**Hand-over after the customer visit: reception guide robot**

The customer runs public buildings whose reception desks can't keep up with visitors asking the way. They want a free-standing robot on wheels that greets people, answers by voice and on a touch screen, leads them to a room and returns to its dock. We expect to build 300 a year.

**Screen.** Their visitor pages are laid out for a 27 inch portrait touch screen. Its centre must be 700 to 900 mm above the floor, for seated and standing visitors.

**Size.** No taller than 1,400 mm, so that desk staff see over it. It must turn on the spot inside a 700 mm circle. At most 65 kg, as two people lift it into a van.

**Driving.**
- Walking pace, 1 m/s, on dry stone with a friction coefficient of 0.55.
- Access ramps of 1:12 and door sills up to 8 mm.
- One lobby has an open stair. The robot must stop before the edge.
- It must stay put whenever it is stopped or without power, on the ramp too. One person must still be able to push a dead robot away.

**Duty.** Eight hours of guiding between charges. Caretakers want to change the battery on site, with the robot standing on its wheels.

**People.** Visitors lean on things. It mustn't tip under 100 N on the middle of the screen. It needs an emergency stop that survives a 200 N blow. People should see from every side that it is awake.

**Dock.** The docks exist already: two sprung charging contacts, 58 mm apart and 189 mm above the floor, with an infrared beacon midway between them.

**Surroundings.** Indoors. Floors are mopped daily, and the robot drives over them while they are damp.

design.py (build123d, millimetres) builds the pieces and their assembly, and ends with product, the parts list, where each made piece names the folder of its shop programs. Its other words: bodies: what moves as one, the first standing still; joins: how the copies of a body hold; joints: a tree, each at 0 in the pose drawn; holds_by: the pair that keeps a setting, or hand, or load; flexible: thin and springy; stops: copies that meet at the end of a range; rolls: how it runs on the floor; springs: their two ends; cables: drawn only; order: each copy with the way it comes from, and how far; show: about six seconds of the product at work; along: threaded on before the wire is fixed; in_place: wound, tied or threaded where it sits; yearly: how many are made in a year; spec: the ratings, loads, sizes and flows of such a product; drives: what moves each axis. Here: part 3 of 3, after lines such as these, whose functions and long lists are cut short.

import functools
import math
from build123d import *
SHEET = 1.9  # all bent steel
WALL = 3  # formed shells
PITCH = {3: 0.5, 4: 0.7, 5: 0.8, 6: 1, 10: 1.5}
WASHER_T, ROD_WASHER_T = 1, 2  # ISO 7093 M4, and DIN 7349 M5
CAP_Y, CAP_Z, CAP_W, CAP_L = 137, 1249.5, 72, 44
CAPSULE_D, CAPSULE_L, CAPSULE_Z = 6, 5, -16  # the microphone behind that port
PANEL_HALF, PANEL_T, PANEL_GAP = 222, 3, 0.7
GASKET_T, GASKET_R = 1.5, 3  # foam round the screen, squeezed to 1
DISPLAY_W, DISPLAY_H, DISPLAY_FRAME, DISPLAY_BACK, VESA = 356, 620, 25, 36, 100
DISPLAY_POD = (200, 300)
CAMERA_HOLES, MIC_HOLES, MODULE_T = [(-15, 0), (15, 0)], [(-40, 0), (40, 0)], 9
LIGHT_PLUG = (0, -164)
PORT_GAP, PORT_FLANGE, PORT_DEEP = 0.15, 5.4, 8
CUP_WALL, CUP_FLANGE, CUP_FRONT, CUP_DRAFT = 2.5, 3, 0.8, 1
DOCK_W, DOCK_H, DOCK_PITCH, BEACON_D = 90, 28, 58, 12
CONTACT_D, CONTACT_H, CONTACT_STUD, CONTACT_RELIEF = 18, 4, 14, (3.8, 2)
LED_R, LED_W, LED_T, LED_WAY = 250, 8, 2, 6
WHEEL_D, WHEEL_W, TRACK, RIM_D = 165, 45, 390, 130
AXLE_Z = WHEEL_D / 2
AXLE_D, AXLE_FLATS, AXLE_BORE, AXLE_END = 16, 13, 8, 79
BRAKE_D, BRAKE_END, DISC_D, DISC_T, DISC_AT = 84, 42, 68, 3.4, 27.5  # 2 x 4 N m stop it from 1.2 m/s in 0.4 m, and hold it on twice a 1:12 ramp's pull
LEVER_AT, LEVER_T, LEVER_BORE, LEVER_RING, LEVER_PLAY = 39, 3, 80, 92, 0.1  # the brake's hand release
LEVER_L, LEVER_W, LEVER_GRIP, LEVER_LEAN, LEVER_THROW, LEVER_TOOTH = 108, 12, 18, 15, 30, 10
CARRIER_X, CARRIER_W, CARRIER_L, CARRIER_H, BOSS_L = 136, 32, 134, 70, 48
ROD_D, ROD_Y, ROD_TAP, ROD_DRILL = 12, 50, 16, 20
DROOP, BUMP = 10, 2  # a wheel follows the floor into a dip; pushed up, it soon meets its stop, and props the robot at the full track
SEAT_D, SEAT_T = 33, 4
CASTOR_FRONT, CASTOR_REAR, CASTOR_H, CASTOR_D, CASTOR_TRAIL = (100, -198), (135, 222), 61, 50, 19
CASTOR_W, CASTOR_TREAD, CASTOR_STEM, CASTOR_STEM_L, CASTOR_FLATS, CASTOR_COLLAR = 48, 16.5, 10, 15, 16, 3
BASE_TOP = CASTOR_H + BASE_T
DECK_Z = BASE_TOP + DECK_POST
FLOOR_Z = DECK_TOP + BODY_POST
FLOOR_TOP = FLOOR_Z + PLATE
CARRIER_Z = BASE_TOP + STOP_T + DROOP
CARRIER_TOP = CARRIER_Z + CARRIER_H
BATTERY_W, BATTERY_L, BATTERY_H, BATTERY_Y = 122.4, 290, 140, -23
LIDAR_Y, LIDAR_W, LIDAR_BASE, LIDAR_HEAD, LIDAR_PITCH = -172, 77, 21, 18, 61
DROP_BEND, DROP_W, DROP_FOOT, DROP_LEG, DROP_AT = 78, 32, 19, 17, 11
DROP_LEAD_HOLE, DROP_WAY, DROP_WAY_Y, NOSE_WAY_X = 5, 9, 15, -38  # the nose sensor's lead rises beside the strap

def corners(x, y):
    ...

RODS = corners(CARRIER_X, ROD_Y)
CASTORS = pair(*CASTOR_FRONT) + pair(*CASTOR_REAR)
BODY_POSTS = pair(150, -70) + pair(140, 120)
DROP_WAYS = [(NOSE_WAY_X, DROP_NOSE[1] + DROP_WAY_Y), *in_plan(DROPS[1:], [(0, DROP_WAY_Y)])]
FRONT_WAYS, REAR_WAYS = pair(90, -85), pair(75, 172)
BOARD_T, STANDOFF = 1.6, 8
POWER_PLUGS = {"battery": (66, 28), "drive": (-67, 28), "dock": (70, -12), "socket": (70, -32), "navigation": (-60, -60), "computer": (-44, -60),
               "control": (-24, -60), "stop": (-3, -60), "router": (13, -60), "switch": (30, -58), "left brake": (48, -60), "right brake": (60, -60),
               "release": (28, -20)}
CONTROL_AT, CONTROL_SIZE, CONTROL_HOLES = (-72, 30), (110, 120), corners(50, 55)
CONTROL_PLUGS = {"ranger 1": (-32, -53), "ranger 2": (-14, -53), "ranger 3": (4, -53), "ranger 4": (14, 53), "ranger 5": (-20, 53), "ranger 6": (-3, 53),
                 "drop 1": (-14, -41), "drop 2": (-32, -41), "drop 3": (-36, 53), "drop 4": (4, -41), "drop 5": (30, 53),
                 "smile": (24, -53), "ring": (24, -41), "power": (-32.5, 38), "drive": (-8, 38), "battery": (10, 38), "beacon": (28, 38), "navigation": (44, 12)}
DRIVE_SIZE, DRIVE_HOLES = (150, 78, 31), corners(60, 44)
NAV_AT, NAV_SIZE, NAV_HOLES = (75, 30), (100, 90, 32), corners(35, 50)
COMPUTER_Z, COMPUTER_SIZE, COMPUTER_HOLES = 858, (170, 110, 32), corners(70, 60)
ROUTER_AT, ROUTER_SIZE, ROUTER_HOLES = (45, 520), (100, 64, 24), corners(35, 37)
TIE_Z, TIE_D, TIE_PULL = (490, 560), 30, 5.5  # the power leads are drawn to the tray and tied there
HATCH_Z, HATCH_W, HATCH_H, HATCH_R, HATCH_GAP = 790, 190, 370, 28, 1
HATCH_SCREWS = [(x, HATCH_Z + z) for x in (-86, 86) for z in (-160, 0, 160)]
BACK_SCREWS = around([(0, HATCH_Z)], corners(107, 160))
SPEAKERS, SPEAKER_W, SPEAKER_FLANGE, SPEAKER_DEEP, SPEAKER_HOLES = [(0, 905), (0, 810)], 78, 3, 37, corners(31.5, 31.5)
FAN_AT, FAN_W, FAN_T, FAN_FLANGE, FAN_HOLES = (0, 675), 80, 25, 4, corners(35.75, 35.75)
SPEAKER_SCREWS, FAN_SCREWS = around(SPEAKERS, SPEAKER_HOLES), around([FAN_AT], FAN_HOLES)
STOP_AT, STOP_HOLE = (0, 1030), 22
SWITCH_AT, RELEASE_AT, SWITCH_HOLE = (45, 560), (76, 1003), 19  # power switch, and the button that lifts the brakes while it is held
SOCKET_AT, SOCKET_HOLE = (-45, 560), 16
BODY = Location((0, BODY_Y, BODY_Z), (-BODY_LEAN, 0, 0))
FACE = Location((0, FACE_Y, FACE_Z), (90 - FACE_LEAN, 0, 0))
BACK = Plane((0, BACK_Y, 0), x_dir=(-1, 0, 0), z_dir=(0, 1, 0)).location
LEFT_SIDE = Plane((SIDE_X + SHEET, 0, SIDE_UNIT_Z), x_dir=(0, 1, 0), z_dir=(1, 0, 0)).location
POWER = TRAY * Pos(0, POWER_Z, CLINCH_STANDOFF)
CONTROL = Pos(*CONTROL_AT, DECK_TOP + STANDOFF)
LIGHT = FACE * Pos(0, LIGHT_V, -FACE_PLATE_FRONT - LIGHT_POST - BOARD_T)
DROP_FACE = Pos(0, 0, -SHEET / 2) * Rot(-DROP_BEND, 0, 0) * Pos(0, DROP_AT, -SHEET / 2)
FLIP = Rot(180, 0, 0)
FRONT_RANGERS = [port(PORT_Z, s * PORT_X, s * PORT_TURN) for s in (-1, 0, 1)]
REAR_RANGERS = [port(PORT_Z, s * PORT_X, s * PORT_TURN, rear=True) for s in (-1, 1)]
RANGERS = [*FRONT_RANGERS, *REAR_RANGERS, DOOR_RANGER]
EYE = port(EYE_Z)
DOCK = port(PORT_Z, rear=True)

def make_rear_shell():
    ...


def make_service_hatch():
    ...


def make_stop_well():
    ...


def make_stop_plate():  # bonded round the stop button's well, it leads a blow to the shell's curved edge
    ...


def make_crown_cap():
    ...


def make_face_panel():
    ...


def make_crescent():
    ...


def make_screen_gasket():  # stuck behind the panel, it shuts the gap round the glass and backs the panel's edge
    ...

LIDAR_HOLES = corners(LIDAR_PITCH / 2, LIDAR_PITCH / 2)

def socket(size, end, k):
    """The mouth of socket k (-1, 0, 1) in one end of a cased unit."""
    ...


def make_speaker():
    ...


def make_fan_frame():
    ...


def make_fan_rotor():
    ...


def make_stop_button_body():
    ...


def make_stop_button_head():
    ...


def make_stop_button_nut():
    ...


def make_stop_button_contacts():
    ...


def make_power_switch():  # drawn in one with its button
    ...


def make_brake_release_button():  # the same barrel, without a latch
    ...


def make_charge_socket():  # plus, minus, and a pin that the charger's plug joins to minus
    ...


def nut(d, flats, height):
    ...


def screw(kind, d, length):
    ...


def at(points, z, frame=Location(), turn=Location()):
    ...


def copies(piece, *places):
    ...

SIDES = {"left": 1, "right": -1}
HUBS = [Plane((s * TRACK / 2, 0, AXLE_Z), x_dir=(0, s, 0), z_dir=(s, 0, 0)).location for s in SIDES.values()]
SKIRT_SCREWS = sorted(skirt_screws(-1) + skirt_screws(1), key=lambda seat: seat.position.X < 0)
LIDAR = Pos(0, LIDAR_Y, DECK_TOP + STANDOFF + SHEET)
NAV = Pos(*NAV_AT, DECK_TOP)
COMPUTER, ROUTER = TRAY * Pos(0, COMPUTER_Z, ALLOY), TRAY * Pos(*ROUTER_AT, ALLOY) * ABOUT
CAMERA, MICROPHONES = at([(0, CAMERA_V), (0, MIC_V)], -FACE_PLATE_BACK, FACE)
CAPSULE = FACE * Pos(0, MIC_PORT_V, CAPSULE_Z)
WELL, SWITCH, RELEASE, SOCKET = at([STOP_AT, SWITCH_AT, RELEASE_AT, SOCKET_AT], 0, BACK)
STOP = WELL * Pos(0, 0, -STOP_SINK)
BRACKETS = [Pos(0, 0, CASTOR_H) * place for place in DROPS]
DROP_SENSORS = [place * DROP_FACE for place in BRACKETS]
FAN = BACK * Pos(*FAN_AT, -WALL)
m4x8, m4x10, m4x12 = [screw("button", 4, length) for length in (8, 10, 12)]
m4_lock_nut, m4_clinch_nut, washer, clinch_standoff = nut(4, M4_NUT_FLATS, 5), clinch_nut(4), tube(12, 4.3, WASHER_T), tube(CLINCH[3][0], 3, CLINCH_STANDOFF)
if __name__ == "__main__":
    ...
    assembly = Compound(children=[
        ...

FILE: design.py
        FACE * Pos(0, 0, -PANEL_T - GASKET_T) * make_screen_gasket(),  # Screen gasket-1
        FACE * Pos(0, 0, -PANEL_T) * make_face_panel(),  # Face panel-1
        FACE * Pos(0, 0, -PANEL_T) * make_crescent(),  # Crescent-1
        BODY * make_rear_shell(),  # Rear shell-1
        *copies(washer, at(BACK_SCREWS, 0, BACK)),  # Rear shell washer
        *copies(m4x10, at(BACK_SCREWS, WASHER_T, BACK)),  # Rear shell screw
        WELL * Pos(0, 0, -WALL - SHEET) * make_stop_plate(),  # Stop plate-1
        WELL * make_stop_well(),  # Stop well-1
        STOP * make_stop_button_body(),  # Emergency stop body-1
        STOP * make_stop_button_head(),  # Emergency stop head-1
        STOP * Pos(0, 0, 2 - WALL) * make_stop_button_nut(),  # Emergency stop nut-1
        STOP * make_stop_button_contacts(),  # Emergency stop contacts-1
        SWITCH * make_power_switch(),  # Power switch-1
        SWITCH * Pos(0, 0, -WALL) * FLIP * nut(SWITCH_HOLE, 22, 3),  # Power switch nut-1
        RELEASE * make_brake_release_button(),  # Brake release button-1
        RELEASE * Pos(0, 0, -WALL - SHEET) * FLIP * nut(SWITCH_HOLE, 22, 3),  # Brake release nut-1
        SOCKET * make_charge_socket(),  # Charge socket-1
        SOCKET * Pos(0, 0, -WALL) * FLIP * nut(SOCKET_HOLE, 19, 3),  # Charge socket nut-1
        BACK * Pos(0, HATCH_Z, -WALL) * make_service_hatch(),  # Service hatch-1
        *copies(washer, at(HATCH_SCREWS, 0, BACK)),  # Hatch washer
        *copies(m4x10, at(HATCH_SCREWS, WASHER_T, BACK)),  # Hatch screw
        *copies(make_speaker(), at(SPEAKERS, -WALL, BACK)),  # Speaker
        FAN * make_fan_frame(),  # Fan frame-1
        FAN * make_fan_rotor(),  # Fan rotor-1
        *copies(m4x12, at(SPEAKER_SCREWS, 0, BACK)),  # Speaker screw
        *copies(m4_lock_nut, at(SPEAKER_SCREWS, -WALL - SPEAKER_FLANGE, BACK, FLIP)),  # Speaker nut
        *copies(screw("button", 4, 35), at(FAN_SCREWS, 0, BACK)),  # Fan screw
        *copies(m4_lock_nut, at(FAN_SCREWS, -WALL - FAN_T, BACK, FLIP)),  # Fan nut
        Pos(0, CAP_Y, CAP_Z) * make_crown_cap(),  # Crown cap-1
    ])


# ================================================================ harness
def spot(frame, *point):
    return (frame * Pos(*point)).position


def lead(d, colour, *path, start="frame"):
    """A cable along straight runs, with its corners rounded."""
    path = [Vector(p) for p in path]
    ways = [(b - a).normalized() for a, b in zip(path, path[1:])]
    stations = [(path[0], ways[0])]
    for corner, u, v in zip(path[1:], ways, ways[1:]):
        back = 3.3 * d * math.tan(math.radians(u.get_angle(v)) / 2)
        stations += [(corner - u * back, u), (corner + v * back, v)]
    stations.append((path[-1], ways[-1]))
    return {"d": d, "finish": f"{colour} plastic",
            "through": [[start if k < 3 else "frame", list(p), list(way)] for k, (p, way) in enumerate(stations)]}


def power_plug(name, rise, shift=0):
    x, y = POWER_PLUGS[name]
    return [spot(POWER, x + shift, y, BOARD_T + h) for h in (0, rise)]


def control_plug(name, level):
    p = spot(CONTROL, *CONTROL_PLUGS[name], BOARD_T)
    return [(p.X, p.Y, level), p]


def unit_plug(frame, size, end, k, run):
    x, y, z = socket(size, end, k)
    return [spot(frame, x + end * run, y, z), spot(frame, x, y, z)]


def riser(way, k, low, high):
    """One of eight places in a grommet."""
    x, y = way[0] + 8.5 * math.cos(k * math.pi / 4), way[1] + 8.5 * math.sin(k * math.pi / 4)
    return [(x, y, low), (x, y, high)]


def trunk(name, k, rise, low, shift=0):
    """From the power board through the ties, and down beside the left mast post."""
    pad, out = power_plug(name, rise, shift)
    (x, y, z), end = riser(POWER_WAY, k, FLOOR_TOP + 25, low)
    return [pad, out, (x, out.Y, TIE_Z[1] + 55), *[(x, y - TIE_PULL, level) for level in (TIE_Z[1] + 12, TIE_Z[0] - 25)], (x, y, z), end]


def sensor_lead(way, k, plug, level, *start):
    return lead(3, "grey", *start, *riser(way, k, 213, level), *control_plug(plug, level))


def ranger_tail(k):
    return [spot(RANGERS[k - 1], 0, 0, z) for z in (-PORT_DEEP - 12, -42)]


def service_loop(start, x, y):
    """It hangs from a point, and rises again at x, y."""
    return [(start.X, start.Y, LOOP_Z), (x, y, LOOP_Z), (x, y, 205)]


def skirt_tail(k, x, y):
    return [*ranger_tail(k), *service_loop(ranger_tail(k)[-1], x, y)]


def drop_tail(k, level):
    """From the back of the sensor, up through the base plate."""
    back, (x, y) = spot(DROP_FACE, 0, 0, 0), DROP_WAYS[k - 1]
    knee = spot(BRACKETS[k - 1], 0, DROP_WAY_Y, back.Z + (DROP_WAY_Y - back.Y) / math.tan(math.radians(DROP_BEND)))
    return [spot(DROP_SENSORS[k - 1], 0, 0, 0), knee, *[(x, y, knee.Z)] * (k == 1), (x, y, level)]


def brake_tail(side):
    x = side * (TRACK / 2 - DISC_AT - 6)
    return [(x, 0, AXLE_Z + BRAKE_D / 2), (x, 0, 185), (side * 110, 0, 200), (side * 110, 150, 200)]


BATTERY_END, BATTERY_SOCKET_Z = BATTERY_Y + BATTERY_L / 2 + 8, BASE_TOP + BATTERY_H - 28
AXLE_X = TRACK / 2 - AXLE_END
(SENSOR_WAY, CAMERA_WAY), (SIGNAL_WAY, POWER_WAY) = FRONT_WAYS, REAR_WAYS
PLUG_RUN = 62  # room for a moulded plug, and for the bend behind it
LOOP_Z = 110  # the skirt's leads hang down to here, which lets each half be drawn off 150 before it is unplugged
EYE_TAIL = [spot(EYE, 30, v, -PORT_DEEP - 10) for v in (-10, -50)]

# Rails, all from the 25.6 V 30 Ah pack (30 A) through the power board's 30 A fuse:
#   drive rail 25.6 V 20 A, through relays K2 and K1 in series to the dual servo drive, and on to each hub motor (phases, Halls and encoder in one cable);
#     K2 closes first and charges the drive through 10 ohms; the control board reads the rail, closes K1 at 90%, and refuses to start if a contact has welded;
#     the stop button's first contact breaks every coil, its second tells the control board; a diode returns braking current to the pack
#   brake rail, through relay K3, whose coil lies beside K1's, to each motor's brake by a lead of its own: 25.6 V 0.7 A from the system rail lifts them
#     for 0.3 s, and 12 V 0.33 A then holds them; stopped, parked, switched off or flat, the springs hold both wheels;
#     K3's back contact leads to the release button, fed ahead of the power switch: while it is held, the robot is pushed with 15 N, stopped or switched off;
#     with no current at all, the levers behind the rear skirt free the wheels; at each start the drive tries both brakes, and finds a lever left open
#   system rail 25.6 V 5 A, fused, behind the power switch: interface computer, and from it display, speakers, fan, face camera, microphones
#   12 V 3 A from the power board's converter: navigation computer (and from it lidar and depth camera), router, control board, relay coils, LED strip, light board
#   5 V 2 A from the control board's converter: its controller, six rangers, five drop sensors, dock receiver
#   charge rail 29.2 V 5 A, from the socket or the dock contacts, each through a diode that keeps it dead, and a 7.5 A fuse; a resistor drains what the dock's diode leaks;
#     a plug in the socket, live or not, grounds its third pin, which holds K1 and K3 off and tells the control board
#   ground is tied to the chassis at one standoff of the control board, and from there by a strap to a screw of the body floor
# Mean draw while it guides: screen, computers, sensors and lights 58 W, brakes 4, relays 2, converter 5, drive and motors 9, speech 2; 80 W for 8 h takes 83% of the pack.
# The drop sensors see an edge, met at any angle, 210 before a front castor does, and from 0.7 m/s the brakes alone need 175 with 50 ms of delay;
# astern, at 0.3 m/s, these are 110 and 41. It runs faster only where the depth camera sees level floor, over 2 m from the stair, and climbs sills by its tyres' grip, with no run-up.
# The skirt's leads are plugged at their sensors. Leads to the door, the hatch and the rear shell have a plug and a short loop, and the dock leads
# ring terminals between their two nuts; these are drawn by their shortest way, and of the ties that hold the leads every 150 mm only two
CABLES = [
    lead(8, "red", *trunk("battery", 2, 58, 205), (38, 160, BATTERY_SOCKET_Z), (38, BATTERY_END, BATTERY_SOCKET_Z)),
    lead(8, "red", *trunk("drive", 0, 31, 205), *unit_plug(LEFT_SIDE, DRIVE_SIZE, 1, 1, 94)),
    lead(5.5, "black", (AXLE_X, 0, AXLE_Z), (97, 0, AXLE_Z), (97, -70, 88), (97, -140, 88), *unit_plug(LEFT_SIDE, DRIVE_SIZE, -1, -1, 62), start="left carrier"),
    lead(5.5, "black", (-AXLE_X, 0, AXLE_Z), (-97, 0, AXLE_Z), (-97, -70, 88), (-97, -200, 105), *unit_plug(LEFT_SIDE, DRIVE_SIZE, -1, 0, 122), start="right carrier"),
    lead(3, "black", *brake_tail(1), *trunk("left brake", 7, 14, 208)[::-1], start="left carrier"),
    lead(3, "black", *brake_tail(-1), *riser(SIGNAL_WAY, 4, 208, 330), (-83, 195, 420), *power_plug("right brake", 33)[::-1], start="right carrier"),
    *[lead(3, colour, *trunk("dock", k, rise, 205, shift), spot(DOCK, s * DOCK_PITCH / 2, 0, -45), spot(DOCK, s * DOCK_PITCH / 2, 0, CUP_FRONT - CONTACT_STUD))
      for s, k, rise, shift, colour in ((-1, 1, 39, -1.6, "red"), (1, 3, 35, 1.6, "black"))],
    lead(5, "red", *power_plug("socket", 66), spot(SOCKET, 0, 0, -40), spot(SOCKET, 0, 0, -14)),
    lead(6, "red", *power_plug("computer", 22), (150, 184, 700), *unit_plug(COMPUTER, COMPUTER_SIZE, -1, -1, PLUG_RUN)),
    lead(3, "red", *power_plug("router", 10.5), (30, 170, 590), *unit_plug(ROUTER, ROUTER_SIZE, 1, 0, 22)),
    lead(4, "yellow", *power_plug("stop", 25), (-10, 187, 750), (-25, 205, 790), (-25, 205, 950), spot(STOP, 0, -45, -37), spot(STOP, 0, -19, -37)),
    lead(3, "black", *power_plug("release", 39), (-55, 200, 790), (-55, 200, 950), spot(RELEASE, 0, 0, -65), spot(RELEASE, 0, 0, -34)),
    lead(4.5, "black", *power_plug("switch", 46), spot(SWITCH, 0, 0, -60), spot(SWITCH, 0, 0, -34)),
    lead(5, "grey", *trunk("control", 4, 20, 275), (-10, 115, 283), *control_plug("power", 283)),
    lead(4, "red", *trunk("navigation", 6, 26, 277), (105, 100, 280), (165, 70, 262), *unit_plug(NAV, NAV_SIZE, 1, 0, 37)),
    lead(3, "blue", *unit_plug(LEFT_SIDE, DRIVE_SIZE, -1, 1, 25)[::-1], *riser(CAMERA_WAY, 3, 205, 282), (10, -40, 286), *control_plug("drive", 286)),
    lead(3, "blue", (-38, BATTERY_END, BATTERY_SOCKET_Z), (-38, 155, BATTERY_SOCKET_Z), *riser(SIGNAL_WAY, 7, 200, 274), *control_plug("battery", 274)),
    sensor_lead(SIGNAL_WAY, 1, "beacon", 266, spot(DOCK, 0, 0, CUP_FRONT - CUP_WALL - 10), spot(DOCK, 0, 0, -36)),
    *[sensor_lead(SENSOR_WAY, k, f"ranger {n}", level, *skirt_tail(n, x, y), (-104 + 7 * n, -180, 205))
      for n, k, level, x, y in ((1, 5, 274, -128, -210), (2, 6, 278, -28, -229), (3, 7, 282, 128, -210))],
    sensor_lead(POWER_WAY, 5, "ranger 4", 262, *skirt_tail(4, 128, 210)[:-1], (128, 210, 160), (69, 166, 160)),
    sensor_lead(SIGNAL_WAY, 3, "ranger 5", 270, *skirt_tail(5, -128, 210)[:-1], (-128, 210, 180)),
    sensor_lead(SIGNAL_WAY, 2, "ranger 6", 282, *ranger_tail(6), (-75, 215, 170)),
    sensor_lead(SENSOR_WAY, 1, "drop 1", 266, *drop_tail(1, 100), (-72, -180, 185), (-72, -100, 195)),
    sensor_lead(SENSOR_WAY, 3, "drop 2", 262, *drop_tail(2, 110), (-120, -120, 190)),
    sensor_lead(SIGNAL_WAY, 5, "drop 3", 262, *drop_tail(3, 110), (-125, 150, 180)),
    sensor_lead(SENSOR_WAY, 0, "drop 4", 270, *drop_tail(4, 110), (140, -185, 135), (-76, -185, 198)),
    sensor_lead(POWER_WAY, 6, "drop 5", 258, *drop_tail(5, 110), (110, 145, 150)),
    lead(4, "black", *EYE_TAIL, *service_loop(EYE_TAIL[-1] + Vector(0, 10), 62, -232), (90, -150, 208), *riser(CAMERA_WAY, 7, 208, 256), (125, -35, 254),
         (155, -28, 254), *unit_plug(NAV, NAV_SIZE, 1, -1, 27)),
    lead(4, "black", spot(LIDAR, 0, LIDAR_W / 2, 7), spot(LIDAR, 0, LIDAR_W, 7), *unit_plug(NAV, NAV_SIZE, -1, -1, 22)),
    lead(3, "blue", *unit_plug(NAV, NAV_SIZE, -1, 0, 18)[::-1], (0, 36, 276), *control_plug("navigation", 276)),
    lead(5, "blue", *unit_plug(NAV, NAV_SIZE, -1, 1, 25)[::-1], (-5, 135, 252), *riser(SIGNAL_WAY, 0, 262, 340), *unit_plug(ROUTER, ROUTER_SIZE, -1, 1, 45)),
    lead(5, "blue", *unit_plug(ROUTER, ROUTER_SIZE, -1, -1, 52)[::-1], *unit_plug(COMPUTER, COMPUTER_SIZE, 1, -1, PLUG_RUN)),
    lead(6, "black", *unit_plug(COMPUTER, COMPUTER_SIZE, -1, 1, PLUG_RUN)[::-1], (130, 150, 1030), spot(FACE, 60, 260, -30.5), spot(FACE, 60, DISPLAY_POD[1] / 2, -30.5)),
    lead(4, "black", spot(CAMERA, 0, 0, -MODULE_T), spot(CAMERA, 0, 0, -50), (-130, 160, 1040), *unit_plug(COMPUTER, COMPUTER_SIZE, 1, 1, PLUG_RUN - 8)),
    lead(3, "black", spot(MICROPHONES, 0, 0, -MODULE_T), spot(MICROPHONES, 0, 0, -45), (-138, 168, 1045), *unit_plug(COMPUTER, COMPUTER_SIZE, 1, 0, PLUG_RUN)),
    lead(2, "black", *[spot(CAPSULE, 0, 0, z) for z in (-CAPSULE_L, -20)], *[spot(MICROPHONES, 20, 0, z) for z in (-36, -MODULE_T)]),
    *[lead(3, "black", *unit_plug(COMPUTER, COMPUTER_SIZE, -1, 0, 12)[::-1], (100, 198, COMPUTER_Z), spot(BACK, *p, -62), spot(BACK, *p, -WALL - SPEAKER_DEEP)) for p in SPEAKERS],
    lead(3, "black", *unit_plug(COMPUTER, COMPUTER_SIZE, -1, 0, 14)[::-1], (102, 215, COMPUTER_Z), (85, 240, 690), spot(FAN, -62, 0, -FAN_T / 2), spot(FAN, 0.3 - FAN_W / 2, 0, -FAN_T / 2)),
    lead(3, "white", spot(LIGHT, *LIGHT_PLUG, 0), spot(LIGHT, *LIGHT_PLUG, -40), *control_plug("smile", 340)),
    lead(3, "white", (0, LED_R, FLOOR_Z), (0, LED_R, 320), *control_plug("ring", 320)),
    lead(2.5, "green", spot(CONTROL, *CONTROL_HOLES[0], BOARD_T), spot(CONTROL, *CONTROL_HOLES[0], 30), (-85, 20, 280), (-85, 20, 318), (-140, 40, 318),
         *[(BODY_POSTS[2][0], BODY_POSTS[2][1] - 6.5, z) for z in (318, FLOOR_TOP)]),
]


# ================================================================ product
def named(piece, *numbers):
    return [f"{piece}-{k}" for k in numbers or (1,)]


def every(piece, count, first=1):
    return named(piece, *range(first, first + count))


def made(material, finish, *names, **more):
    return {name: {"folder": name.lower().replace(" ", "_"), "material": material, "finish": finish, **more} for name in names}


def bought(what, material, finish, grams, threads=None):
    return {"bought": what, "material": material, "finish": finish, "grams": grams, **({"threads": threads} if threads else {})}


def standard(size, *names):
    return {name: {"bought": size} for name in names}


def thread(d, pitch, z0, z1, male=False, centres=((0, 0),)):
    return [{"male": male, "d": d, "pitch": pitch, "from": [x, y, z0], "to": [x, y, z1]} for x, y in centres]


def put(names, way=(0, 0, 1), travel=60):
    return {"put": names, "from": list(way), "travel": travel}


def group(name, *steps):
    return {"group": name, "steps": list(steps)}


def outward(frame, sign=1):
    return list(Plane(frame).z_dir * sign)


def motor_parts(k):
    fixed = [f"Hub motor {part}-{k}" for part in ("stator", "winding", "encoder", "brake")]
    return fixed, [f"Hub motor {part}-{k}" for part in ("rotor", "magnets", "cover", "brake disc")] + named("Tyre", k) + named("Hub motor bearing", 2 * k - 1, 2 * k)


def rods_of(side):
    return [k + 1 for k, (x, y) in enumerate(RODS) if x * SIDES[side] > 0]


def bushes_of(side):
    return named("Ball bush", *rods_of(side)), named("Ball bush", *[k + 4 for k in rods_of(side)])


def fit_at_skirt(k, *pieces):
    """Copies at the four skirt screws of side k, each from outside (+1) or inside (-1)."""
    return [put(named(piece, n + 1), outward(SKIRT_SCREWS[n], way), 30) for piece, way in pieces for n in range(4 * k - 4, 4 * k)]


def fit_ranger(k):
    return [put(named(piece, k), outward(RANGERS[k - 1], -1)) for piece in ("Ranger bezel", "Ultrasonic ranger")]


CLINCHED = {"Battery wall-1": every("Wall nut", 4), "Left cheek-1": every("Cheek nut", 5), "Right cheek-1": every("Cheek nut", 5, 6),
            "Computer tray-1": every("Tray nut", 8) + every("Tray standoff", 8), "Display cradle-1": every("Cradle nut", 6),
            "Face plate-1": every("Face standoff", 10) + every("Light standoff", 2)}
RANGER_WALLS = ["Front skirt-1"] * len(FRONT_RANGERS) + ["Rear skirt-1"] * len(REAR_RANGERS) + ["Battery door-1"]
WHEELS = list(enumerate(SIDES, 1))
BELOW, AFT, FORE = (0, 0, -1), (0, 1, 0), (0, -1, 0)
OUT, IN = outward(FACE), outward(FACE, -1)
HUB_MOTOR = "hub servo motor 6.5 inch, 24 V 150 W, 5 N m rated, 12 N m peak, Hall sensors, 1024-line encoder, spring-applied brake 4 N m 24 V 8 W with hand release, motor and brake splash-proof to IP54"
CASTOR = "twin-wheel castor 50, M10 x 15, 40 kg"
SCANNER = "lidar scanner 25 m, 5 V 2.5 W, with its own brushless motor and encoder"
MONITOR = "open-frame touch display 27 inch, 24 V 25 W, wide-range input"
STOP_BUTTON = "emergency stop button 22 mm, 40 mm head, twist release, 2 NC"
MAIN_SWITCH = "latching push switch 19 mm, 36 V 5 A"
RELEASE_BUTTON = "momentary push switch 19 mm, 36 V 5 A"
CHARGE_SOCKET = "round charging socket 16 mm, 3 pins, 48 V 7 A"
AXIAL_FAN = "axial fan 80 x 80 x 25, 12 V 1.5 W, 64 m3/h"
WHITE, ZINC, ALUMINIUM, BLACK = "#f2f2f0 plastic", "zinc steel", "aluminium", "black plastic"

product = {
    "name": "Lobby reception guide robot",
    "yearly": 300,
    "pieces": {
        **made("ABS", WHITE, "Front shell", "Rear shell", "Front skirt", "Rear skirt", "Service hatch", "Seam tab", "Battery door", "Door frame", "Stop well"),
        **made("acrylic", "#0a0e18 plastic", "Face panel"),
        **made("acrylic", "#4f6fe8 plastic", "Crescent"),
        **made("acrylic", "#3420f0 plastic", "Light ring", "Light band"),
        **made("PA12", "#f2f2f0 paint", "Crown cap", "Camera bezel"),
        **made("ABS", "#55585c plastic", "Ranger bezel", "Dock block"),
        **made("PA12", WHITE, "Left shell rail", "Right shell rail", "Top shell lug", "Bottom shell lug"),
        **made("foam", "black foam", "Panel tape", "Screen gasket", "Battery pad"),
        **made("rubber NR", "black rubber", "Stop ring"),
        **made("mild steel S235", ZINC, "Base plate"),
        **made("structural steel S355", ZINC, "Axle clamp", "Left cheek", "Right cheek"),
        **made("steel DC01", ZINC, "Battery wall", "Battery strap", "Drop bracket", "Stop plate"),
        **made("steel DC01", "black paint", "Lidar plate"),
        **made("free-cutting steel 11SMnPb30", ZINC, "Catch post"),
        **made("aluminium 5052-H32", "black anodised aluminium", "Deck", "Body floor", "Face plate"),
        **made("aluminium 5052-H32", ALUMINIUM, "Display cradle", "Computer tray", "Skirt hanger"),
        **made("aluminium 6061-T6", ALUMINIUM, "Deck post", "Body post", "Spacer", "Skirt spacer", "Wheel carrier", "Spring guide"),
        **made("aluminium 6063-T6", ALUMINIUM, "Mast post", "Cross rail"),
        **made("hardened shaft steel", "ground steel", "Guide rod"),
        **made("spring steel", "blackened steel", "Suspension spring"),
        **made("brass C360", "nickel", "Dock contact", threads=thread(5, 0.8, -CONTACT_RELIEF[1], -CONTACT_STUD, True)),
        **made("FR4", "green", "Power board", "Control board", "Light board"),
        "Hub motor stator": bought(HUB_MOTOR, "steel", "steel", 1050),
        "Hub motor winding": bought(HUB_MOTOR, "copper", "copper", 380),
        "Hub motor encoder": bought(HUB_MOTOR, "plastic", BLACK, 20),
        "Hub motor bearing": bought(HUB_MOTOR, "steel", "steel", 39),
        "Hub motor magnets": bought(HUB_MOTOR, "steel", "nickel", 210),
        "Hub motor rotor": bought(HUB_MOTOR, "aluminium", "dark grey paint", 620),
        "Hub motor cover": bought(HUB_MOTOR, "aluminium", "dark grey paint", 120),
        "Hub motor brake": bought(HUB_MOTOR, "steel", ZINC, 610),
        "Hub motor brake lever": bought(HUB_MOTOR, "steel", "red paint", 75),
        "Hub motor brake disc": bought(HUB_MOTOR, "aluminium", "dark grey paint", 35),
        "Tyre": bought(HUB_MOTOR, "rubber", "black rubber", 420),
        "Castor mount": bought(CASTOR, "zinc steel", ZINC, 23.3, thread(CASTOR_STEM, PITCH[CASTOR_STEM], 0, CASTOR_STEM_L, True)),
        "Castor hood": bought(CASTOR, "pa6", BLACK, 28),
        "Castor left wheel": bought(CASTOR, "pa6", "dark grey plastic", 17),
        "Castor right wheel": bought(CASTOR, "pa6", "dark grey plastic", 17),
        "Battery": bought("LiFePO4 battery pack 25.6 V 30 Ah, with protection board, thermistor and CAN", "abs", "#1f4f9c plastic", 7200),
        "Servo drive": bought("dual hub servo drive 24 V, 15 A rated and 30 A peak a channel, CAN", "aluminium", "black anodised aluminium", 430),
        "Navigation computer": bought("navigation computer with inertial unit, 12 V 8 W", "aluminium", "dark grey paint", 350),
        "Interface computer": bought("Android computer with audio amplifier, 24 V 10 W, wide-range input", "aluminium", "black anodised aluminium", 620),
        "Router": bought("wireless router with two antennas, 12 V 2 W", "abs", "grey plastic", 160),
        "Lidar base": bought(SCANNER, "abs", BLACK, 130, thread(3, 0.5, 0, 6, centres=LIDAR_HOLES)),
        "Lidar head": bought(SCANNER, "abs", BLACK, 60),
        "Depth camera": bought("structured-light depth camera, USB 5 V 2 W", "aluminium", BLACK, 40),
        "Ultrasonic ranger": bought("ultrasonic range sensor 1.5 m, two closed transducers, 5 V", "abs", "#55585c plastic", 14),
        "Drop sensor": bought("infrared time-of-flight distance sensor 1.2 m, narrow beam, 5 V", "abs", BLACK, 2),
        "Dock receiver": bought("infrared receiver 38 kHz, 5 V", "abs", BLACK, 3),
        "Face camera": bought("camera module 2 MP, USB 5 V 1 W", "abs", BLACK, 12),
        "Microphone array": bought("four-microphone array, USB 5 V", "abs", BLACK, 18),
        "Intercom microphone": bought("electret microphone capsule 6 x 5, with leads", "aluminium", BLACK, 0.4),
        "Display": bought(MONITOR, "steel", "dark grey paint", 3400, thread(4, 0.7, -DISPLAY_BACK, 8 - DISPLAY_BACK, centres=corners(VESA / 2, VESA / 2))),
        "Touch screen": bought(MONITOR, "glass", "#3fa4d8 plastic", 1500),
        "LED strip": bought("side-bend LED strip, blue, 12 V 4 W, self-adhesive", "silicone", "#3420f0 plastic", 45),
        "Speaker": bought("closed-back loudspeaker 3 inch, 4 ohm, 10 W", "zinc steel", "dark grey paint", 178),
        "Fan frame": bought(AXIAL_FAN, "pbt", BLACK, 44),
        "Fan rotor": bought(AXIAL_FAN, "pbt", "dark grey plastic", 30),
        "Emergency stop body": bought(STOP_BUTTON, "pa6", "yellow plastic", 14, thread(STOP_HOLE, 1.5, -13, -0.5, True)),
        "Emergency stop head": bought(STOP_BUTTON, "pa6", "red plastic", 14),
        "Emergency stop nut": bought(STOP_BUTTON, "pa6", "grey plastic", 4, thread(STOP_HOLE, 1.5, -8, -2)),
        "Emergency stop contacts": bought(STOP_BUTTON, "pa6", "grey plastic", 28),
        "Power switch": bought(MAIN_SWITCH, "stainless steel", "stainless steel", 20, thread(SWITCH_HOLE, 1, -34, -0.5, True)),
        "Power switch nut": bought(MAIN_SWITCH, "brass", "nickel", 3, thread(SWITCH_HOLE, 1, 0, 3)),
        "Brake release button": bought(RELEASE_BUTTON, "stainless steel", "stainless steel", 20, thread(SWITCH_HOLE, 1, -34, -0.5, True)),
        "Brake release nut": bought(RELEASE_BUTTON, "brass", "nickel", 3, thread(SWITCH_HOLE, 1, 0, 3)),
        "Charge socket": bought(CHARGE_SOCKET, "zinc", "nickel", 10, thread(SOCKET_HOLE, 1, -14, -0.5, True)),
        "Charge socket nut": bought(CHARGE_SOCKET, "brass", "nickel", 2, thread(SOCKET_HOLE, 1, 0, 3)),
        "Ball bush": bought("linear ball bush 12 x 21 x 30, standard, 410 N", "bearing steel", "ground steel", 32),
        "Grommet": bought("rubber grommet for a 30 mm hole, 5 mm panel", "rubber", "black rubber", 3),
        "Slot nut": bought("T-slot nut for 20 mm profile, slot 6, M4, with sprung ball, steel", "mild steel", ZINC, 3.8, thread(4, 0.7, 1, -3.6)),
        **dict.fromkeys(("Standoff", "Lidar standoff"), bought("male-female hexagon standoff M3 x 8 + 6, brass", "brass", "brass", 1.6,
                                                              thread(3, 0.5, 0, -6, True) + thread(3, 0.5, STANDOFF, 2))),
        "Cable tie": {**bought("cable tie 3.6 x 200, nylon, 180 N", "pa66", "natural white nylon", 0.96), "flexible": True},
        **dict.fromkeys(("Skirt washer", "Ring washer", "Rear shell washer", "Hatch washer"),
                        bought("large or penny washer ISO7093 M4, 12 x 1, zinc steel", "mild steel", ZINC, 0.77)),
        "Rod washer": bought("thick washer DIN7349 M5, 15 x 2, zinc steel", "mild steel", ZINC, 2.4),
        # All screws into tapped metal are set with medium thread lock; those that clamp ABS or acrylic have a nylon patch instead.
        **standard("ISO4762 M6x20", "Base screw", "Clamp screw", "Deck screw", "Body post screw"),
        **standard("ISO4762 M5x16", "Rod screw"),
        **standard("ISO4762 M5x20", "Mast screw"),
        **standard("ISO4762 M5x35", "Rail screw"),
        **standard("ISO7380 M4x6", "Drive screw, thread lock"),
        **standard("ISO7380 M4x8", "Wall screw", "Navigation screw", "Foot screw", "Cradle screw", "Tray screw", "Computer screw", "Hanger screw", "Skirt spacer screw"),
        **standard("ISO7380 M4x10", "Strap screw", "Skirt screw", "Display screw", "Rear shell screw", "Hatch screw"),
        **standard("ISO7380 M4x12", "Spacer screw", "Door screw", "Ring screw", "Speaker screw"),
        **standard("ISO7380 M4x14", "Catch screw"),
        **standard("ISO7380 M4x35", "Fan screw"),
        **standard("ISO7380 M3x6", "Drop sensor screw", "Board screw", "Lidar screw", "Lidar plate screw"),
        **standard("ISO7380 M3x10", "Bracket screw", "Face screw", "Lug screw"),
        **standard("ISO7380 M3x12", "Module screw"),
        **standard("TAPPING 2.9x9.5", "Depth camera screw"),
        **standard("ISO10511 M4", "Speaker nut", "Fan nut"),
        **standard("ISO4032 M5", "Contact nut"),
        **standard("ISO4032 M4", "Door nut"),
        **standard("CLINCH M4", "Wall nut", "Cheek nut", "Cradle nut", "Tray nut"),
        **standard("STANDOFF M3x10", "Tray standoff", "Face standoff"),
        **standard("STANDOFF M3x16", "Light standoff"),
    },
    "bodies": {
        "frame": ["Base plate-1"],
        **{f"{side} carrier": named("Wheel carrier", k) + named("Axle clamp", k) + every("Clamp screw", 4, 4 * k - 3) + sum(bushes_of(side), []) + motor_parts(k)[0]
           for k, side in WHEELS},
        **{f"{side} wheel": motor_parts(k)[1] for k, side in WHEELS},
        **{f"{side} brake lever": named("Hub motor brake lever", k) for k, side in WHEELS},
        **{f"castor fork {k}": named("Castor hood", k) for k in range(1, 5)},
        **{f"castor {k} {side} wheel": named(f"Castor {side} wheel", k) for k in range(1, 5) for side in SIDES},
        "lidar head": ["Lidar head-1"],
        "fan rotor": ["Fan rotor-1"],
        "stop head": ["Emergency stop head-1"],
    },
    "joins": [
        *[[bush, f"Wheel carrier-{k}", "glue"] for k, side in WHEELS for bush in sum(bushes_of(side), [])],
        *[[f"Stop ring-{k}", "Base plate-1", "glue"] for k in range(1, 5)],
        *[[f"Stop ring-{k + 4}", f"Spring guide-{k}", "glue"] for k in range(1, 5)],
        *[[copy, sheet, "press"] for sheet, fasteners in CLINCHED.items() for copy in fasteners],
        ["Battery pad-1", "Battery strap-1", "glue"], *[[f"Battery pad-{k}", f"Battery wall-{k // 2}", "glue"] for k in range(2, 6)],
        *[[tie, "Computer tray-1", "tie"] for tie in every("Cable tie", 2)], ["Stop plate-1", "Rear shell-1", "glue"], ["Stop well-1", "Rear shell-1", "glue"],
        *[[f"Ranger bezel-{k}", other, "glue"] for k, wall in enumerate(RANGER_WALLS, 1) for other in (wall, f"Ultrasonic ranger-{k}")],
        ["Door frame-1", "Rear skirt-1", "glue"], *[[copy, "Door frame-1", "glue"] for copy in every("Door nut", 4)],
        *[[copy, "Front skirt-1", "glue"] for copy in ("Camera bezel-1", *every("Seam tab", 2, 9))],
        ["Dock block-1", "Battery door-1", "glue"], ["Dock receiver-1", "Dock block-1", "glue"],
        ["Light band-1", "Light ring-1", "glue"], ["LED strip-1", "Body floor-1", "glue"],
        *[[copy, "Front shell-1", "glue"] for copy in ("Left shell rail-1", "Right shell rail-1", "Top shell lug-1", "Bottom shell lug-1", "Crown cap-1", *every("Seam tab", 8))],
        ["Intercom microphone-1", "Top shell lug-1", "glue"],
        ["Panel tape-1", "Face plate-1", "glue"], ["Face panel-1", "Panel tape-1", "glue"], ["Crescent-1", "Panel tape-1", "glue"],
        ["Screen gasket-1", "Face panel-1", "glue"],
    ],
    "joints": [
        *[{"name": f"{side} suspension", "type": "slide", "on": "frame", "moves": f"{side} carrier", "at": [s * CARRIER_X, ROD_Y, CARRIER_Z + CARRIER_H / 2],
           "axis": [0, 0, 1], "range": [-DROOP, BUMP]} for side, s in SIDES.items()],
        *[{"name": f"{side} wheel", "type": "hinge", "on": f"{side} carrier", "moves": f"{side} wheel", "at": [s * TRACK / 2, 0, AXLE_Z], "axis": [1, 0, 0]}
          for side, s in SIDES.items()],
        *[{"name": f"{side} brake lever", "type": "hinge", "on": f"{side} carrier", "moves": f"{side} brake lever", "at": list(spot(HUBS[k - 1], 0, 0, -LEVER_AT)),
           "axis": [-1, 0, 0], "range": [0, LEVER_THROW], "holds_by": [f"Hub motor brake lever-{k}", f"Hub motor brake-{k}"]} for k, side in WHEELS],
        *[{"name": f"castor swivel {k}", "type": "hinge", "on": "frame", "moves": f"castor fork {k}", "at": [x, y, CASTOR_H - 20], "axis": [0, 0, 1]}
          for k, (x, y) in enumerate(CASTORS, 1)],
        *[{"name": f"castor {k} {side} roll", "type": "hinge", "on": f"castor fork {k}", "moves": f"castor {k} {side} wheel", "axis": [1, 0, 0],
           "at": [x + s * CASTOR_TREAD, y + CASTOR_TRAIL, CASTOR_D / 2]} for k, (x, y) in enumerate(CASTORS, 1) for side, s in SIDES.items()],
        # Lidar head and fan are turned by their own motors, not by the controller.
        {"name": "lidar", "type": "hinge", "on": "frame", "moves": "lidar head", "at": list(spot(LIDAR, 0, 0, LIDAR_BASE + 5)), "axis": [0, 0, 1]},
        {"name": "fan", "type": "hinge", "on": "frame", "moves": "fan rotor", "at": list(spot(FAN, 0, 0, -10)), "axis": [0, 1, 0]},
        {"name": "stop button", "type": "slide", "on": "frame", "moves": "stop head", "at": list(spot(STOP, 0, 0, 10)), "axis": [0, -1, 0], "range": [0, 5],
         "holds_by": ["Emergency stop head-1", "Emergency stop body-1"]},  # it latches inside, and a twist lets it go
    ],
    "stops": [{"joint": f"{side} suspension", "at": end, "between": [f"Wheel carrier-{k}", f"Stop ring-{rods_of(side)[0] + 4 * top}"]}
              for k, side in WHEELS for top, end in enumerate((-DROOP, BUMP))],
    "springs": [{"copy": f"Suspension spring-{k}", "from": ["frame", [x, y, DECK_Z - SEAT_T]], "to": ["left carrier" if x > 0 else "right carrier", [x, y, CARRIER_TOP]]}
                for k, (x, y) in enumerate(RODS, 1)],
    "drives": [{"joint": f"{side} wheel", "by": [f"Hub motor stator-{k}", f"Hub motor rotor-{k}"], "rated": 5, "peak": 12, "speed": 834, "brake": True} for k, side in WHEELS],
    # It steers, and turns on the spot, by the difference of its wheels' speeds; only the straight run is listed
    "rolls": {"along": [0, -1, 0], "wheels": [*[[f"{side} wheel", f"Tyre-{k}"] for k, side in WHEELS],
                                              *[[f"castor {k} {side} roll", f"Castor {side} wheel-{k}"] for k in range(1, 5) for side in SIDES]]},
    "cables": CABLES,
    # The base is built on a stand. For service the robot stays on its wheels: fuses and the battery's plug lie behind the hatch, the pack behind its door,
    # and with the rear shell off, six screws free the front shell and face from the display. Four screws free each half of the skirt, and lay the servo drive
    # and the brake levers open; a wheel slides out sideways after its hanger and its axle clamp, with a block under that side of the base plate.
    "order": [
        {"put": ["Base plate-1"]},
        put([copy for part in ("mount", "hood", "left wheel", "right wheel") for copy in every(f"Castor {part}", 4)], BELOW),
        *[group(f"drop {k}", {"put": named("Drop bracket", k)}, put(named("Drop sensor", k), outward(place, -1), 30),
                put(every("Drop sensor screw", 2, 2 * k - 1), outward(place, -1), 30)) for k, place in enumerate(DROP_SENSORS, 1)],
        *[put([f"@drop {k}"], BELOW) for k in range(1, 6)], put(every("Bracket screw", 10)),
        put(["Catch post-1"]), put(["Catch screw-1"]),
        *[group(f"{side} wall", {"put": named("Battery wall", k)}, put(CLINCHED.get(f"Battery wall-{k}", []) + every("Battery pad", 2, 2 * k), (-SIDES[side], 0, 0), 20))
          for k, side in WHEELS],
        put(["@left wall"]), put(["@right wall"]), put(every("Wall screw", 4)),
        put(["Servo drive-1"], (1, 0, 0)), put(every("Drive screw, thread lock", 4), (1, 0, 0)),
        put(every("Guide rod", 4) + every("Deck post", 4)), put(every("Base screw", 4), BELOW), put(every("Stop ring", 4), travel=180),
        *[step for k, side in WHEELS for step in (
            group(f"{side} drive", {"put": named("Wheel carrier", k)}, *[put(bushes, BELOW, 100) for bushes in bushes_of(side)],
                  put(sum(motor_parts(k), named("Hub motor brake lever", k)), (SIDES[side], 0, 0), 80),
                  put(named("Axle clamp", k), BELOW), put(every("Clamp screw", 4, 4 * k - 3), BELOW)),
            put([f"@{side} drive"], travel=250))],
        put(every("Rod washer", 4), BELOW), put(every("Rod screw", 4), BELOW),
        put(every("Suspension spring", 4), travel=110),
        *[step for k in range(1, 5) for step in (
            group(f"guide {k}", {"put": named("Spring guide", k)}, put(named("Stop ring", k + 4), BELOW)), put([f"@guide {k}"], travel=100))],
        group("lidar", {"put": ["Lidar plate-1"]}, put(["Lidar base-1", "Lidar head-1"]), put(every("Lidar screw", 4), BELOW)),
        group("deck", {"put": ["Deck-1"]}, put(every("Grommet", 4)), put(every("Body post", 4) + every("Spacer", 4)),
              put(every("Body post screw", 4) + every("Spacer screw", 4), BELOW)),
        put(["@deck"]), put(every("Deck screw", 4)), put(every("Rod washer", 4, 5)), put(every("Rod screw", 4, 5)),
        put(every("Lidar standoff", 4)), put(["@lidar"]), put(every("Lidar plate screw", 4)),
        put(["Navigation computer-1"]), put(every("Navigation screw", 4)),
        put(every("Standoff", 4)), put(["Control board-1"]), put(every("Board screw", 4, 7)),
        *[step for k, side in WHEELS for step in (
            group(f"{side} hanger", {"put": named("Skirt hanger", k)}, *fit_at_skirt(k, ("Skirt spacer", 1), ("Skirt spacer screw", -1))),
            put([f"@{side} hanger"], (SIDES[side], 0, 0)))], put(every("Hanger screw", 4), BELOW, 30),
        group("pack", {"put": ["Battery strap-1"]}, put(["Battery pad-1"], BELOW, 150), put(["Battery-1"], BELOW, 160)),
        put(["@pack"], AFT, 500), put(["Strap screw-1"], travel=200),
        put(["Light ring-1"]), put(every("Ring washer", 4)), put(every("Ring screw", 4)), put(["Light band-1"]),
        group("screen", {"put": ["Display cradle-1"]}, put(every("Cradle nut", 6), OUT),
              put(["Display-1", "Touch screen-1"], OUT), put(every("Display screw", 4), IN)),
        *[group(f"{side} cheek", {"put": [f"{side.title()} cheek-1"]}, put(CLINCHED[f"{side.title()} cheek-1"], FORE, 20)) for side in SIDES],
        *[group(f"rail {k}", {"put": named("Cross rail", k)}, put(named("Slot nut", first), (1, 0, 0)), put(named("Slot nut", first + 1), (-1, 0, 0))) for k, first in ((1, 1), (3, 3))],
        group("mast", {"put": ["Body floor-1"]}, put(["LED strip-1"], BELOW), put(named("Grommet", 5, 6)), put(every("Mast post", 2)), put(every("Mast screw", 4), BELOW),
              put(["@rail 1"], AFT), put(["Cross rail-2"], AFT), put(["@rail 3"], AFT), put(["@left cheek"], (1, 0, 0)), put(every("Rail screw", 6), (1, 0, 0)),
              put(["@right cheek"], (-1, 0, 0)), put(every("Rail screw", 6, 7), (-1, 0, 0)), put(every("Foot screw", 6))),
        put(["@mast"]), put(every("Body post screw", 4, 5)),
        group("tray", {"put": ["Computer tray-1"]}, put(every("Tray nut", 8) + every("Tray standoff", 6), FORE), put(every("Tray standoff", 2, 7), AFT),
              put(["Interface computer-1", "Router-1", "Power board-1"], AFT), put(every("Computer screw", 8) + every("Board screw", 6), AFT)),
        {"put": ["@tray"], "path": [[0, 10, 0], [0, 0, 620]]}, put(every("Tray screw", 4), AFT, 150), {"put": every("Cable tie", 2), "in_place": "tied"},
        put(["@screen"], OUT), put(every("Cradle screw", 6), IN),
        group("panel", {"put": ["Face panel-1"]}, put(["Screen gasket-1"], IN)),
        group("face", {"put": ["Face plate-1"]}, put(CLINCHED["Face plate-1"], OUT), put(["Panel tape-1"], OUT), put(["@panel"], OUT), put(["Crescent-1"], OUT),
              put(["Face camera-1", "Microphone array-1", "Light board-1"], IN), put(every("Module screw", 4) + every("Board screw", 2, 11), IN),
              put(["Left shell rail-1", "Right shell rail-1", "Top shell lug-1", "Bottom shell lug-1"], IN), put(every("Lug screw", 4), IN), put(["Intercom microphone-1"], IN, 12)),
        # The face goes into the shell from behind, and its panel centres it in the opening while rails and lugs are bonded.
        group("front", {"put": ["Front shell-1"]}, put(["@face"], IN, 400), *[put(named("Seam tab", *range(k, 9, 2)), (-SIDES[side], 0, 0), 40) for k, side in WHEELS], put(["Crown cap-1"])),
        put(["@front"], OUT, 400), put(every("Face screw", 6), IN),
        group("back", {"put": ["Rear shell-1"]}, put(["Stop plate-1"], FORE), put(["Stop well-1"], AFT),
              put(["Emergency stop body-1", "Emergency stop head-1", "Power switch-1", "Brake release button-1", "Charge socket-1"], AFT),
              put(["Emergency stop nut-1", "Power switch nut-1", "Brake release nut-1", "Charge socket nut-1"], FORE), put(["Emergency stop contacts-1"], FORE)),
        {"put": ["@back"], "path": [list(Plane(BODY).y_dir * 25), [0, 350, 0]]}, put(every("Rear shell washer", 4), AFT), put(every("Rear shell screw", 4), AFT),
        group("hatch", {"put": ["Service hatch-1"]}, put(every("Speaker", 2) + ["Fan frame-1", "Fan rotor-1"], FORE),
              put(every("Speaker screw", 8) + every("Fan screw", 4), AFT), put(every("Speaker nut", 8) + every("Fan nut", 4), FORE)),
        put(["@hatch"], AFT), put(every("Hatch washer", 6), AFT), put(every("Hatch screw", 6), AFT),
        group("eye", {"put": ["Camera bezel-1"]}, put(["Depth camera-1"], AFT), put(every("Depth camera screw", 2), AFT)),
        group("front skirt", {"put": ["Front skirt-1"]}, put(["@eye"], AFT), *[step for k in (1, 2, 3) for step in fit_ranger(k)],
              *[put(named("Seam tab", 8 + k), (-SIDES[side], 0, 0), 40) for k, side in WHEELS]),
        group("door frame", {"put": ["Door frame-1"]}, put(every("Door nut", 4), FORE, 20)),
        group("rear skirt", {"put": ["Rear skirt-1"]}, put(["@door frame"], FORE), *fit_ranger(4), *fit_ranger(5)),
        put(["@front skirt"], FORE, 320), put(["@rear skirt"], AFT, 320), *[step for k, _ in WHEELS for step in fit_at_skirt(k, ("Skirt washer", 1), ("Skirt screw", 1))],
        group("dock", {"put": ["Dock block-1"]}, put(every("Dock contact", 2), AFT), put(every("Contact nut", 2), FORE), put(every("Contact nut", 2, 3), FORE),
              put(["Dock receiver-1"], FORE)),
        group("door", {"put": ["Battery door-1"]}, put(["@dock"], FORE), *fit_ranger(6)), put(["@door"], AFT), put(every("Door screw", 4), AFT),
    ],
    "show": [
        {"light": True, "seconds": 0.5},
        {"move": {"roll": 500, "left suspension": BUMP, "right suspension": BUMP, "lidar": 720, "fan": 1800}, "seconds": 1.4},
        {"move": {"roll": 1200, "left suspension": 0, "right suspension": 0, "lidar": 1620, "fan": 3600}, "seconds": 1.8},
        {"move": {**{f"castor swivel {k}": 180 for k in range(1, 5)}, "lidar": 1980}, "seconds": 0.8},
        {"move": {"roll": 900, "lidar": 2700}, "seconds": 1.5},
    ],
    # Pushed from the side at 1 m, it lifts two castors at about 25 N, leans under 2 degrees onto a wheel's stop, and tips at 95 N.
    # The stop button's load is a blow, for a lasting push of 90 N there would tip it.
    "spec": {"size": [548, 563, 1250], "grams": 50000, "volts": 25.6, "watts": 80, "run_hours": 8,
             "loads": [{"on": "Touch screen-1", "newtons": 100, "way": IN}, {"on": "Emergency stop body-1", "newtons": 200, "way": list(FORE)}]},
}
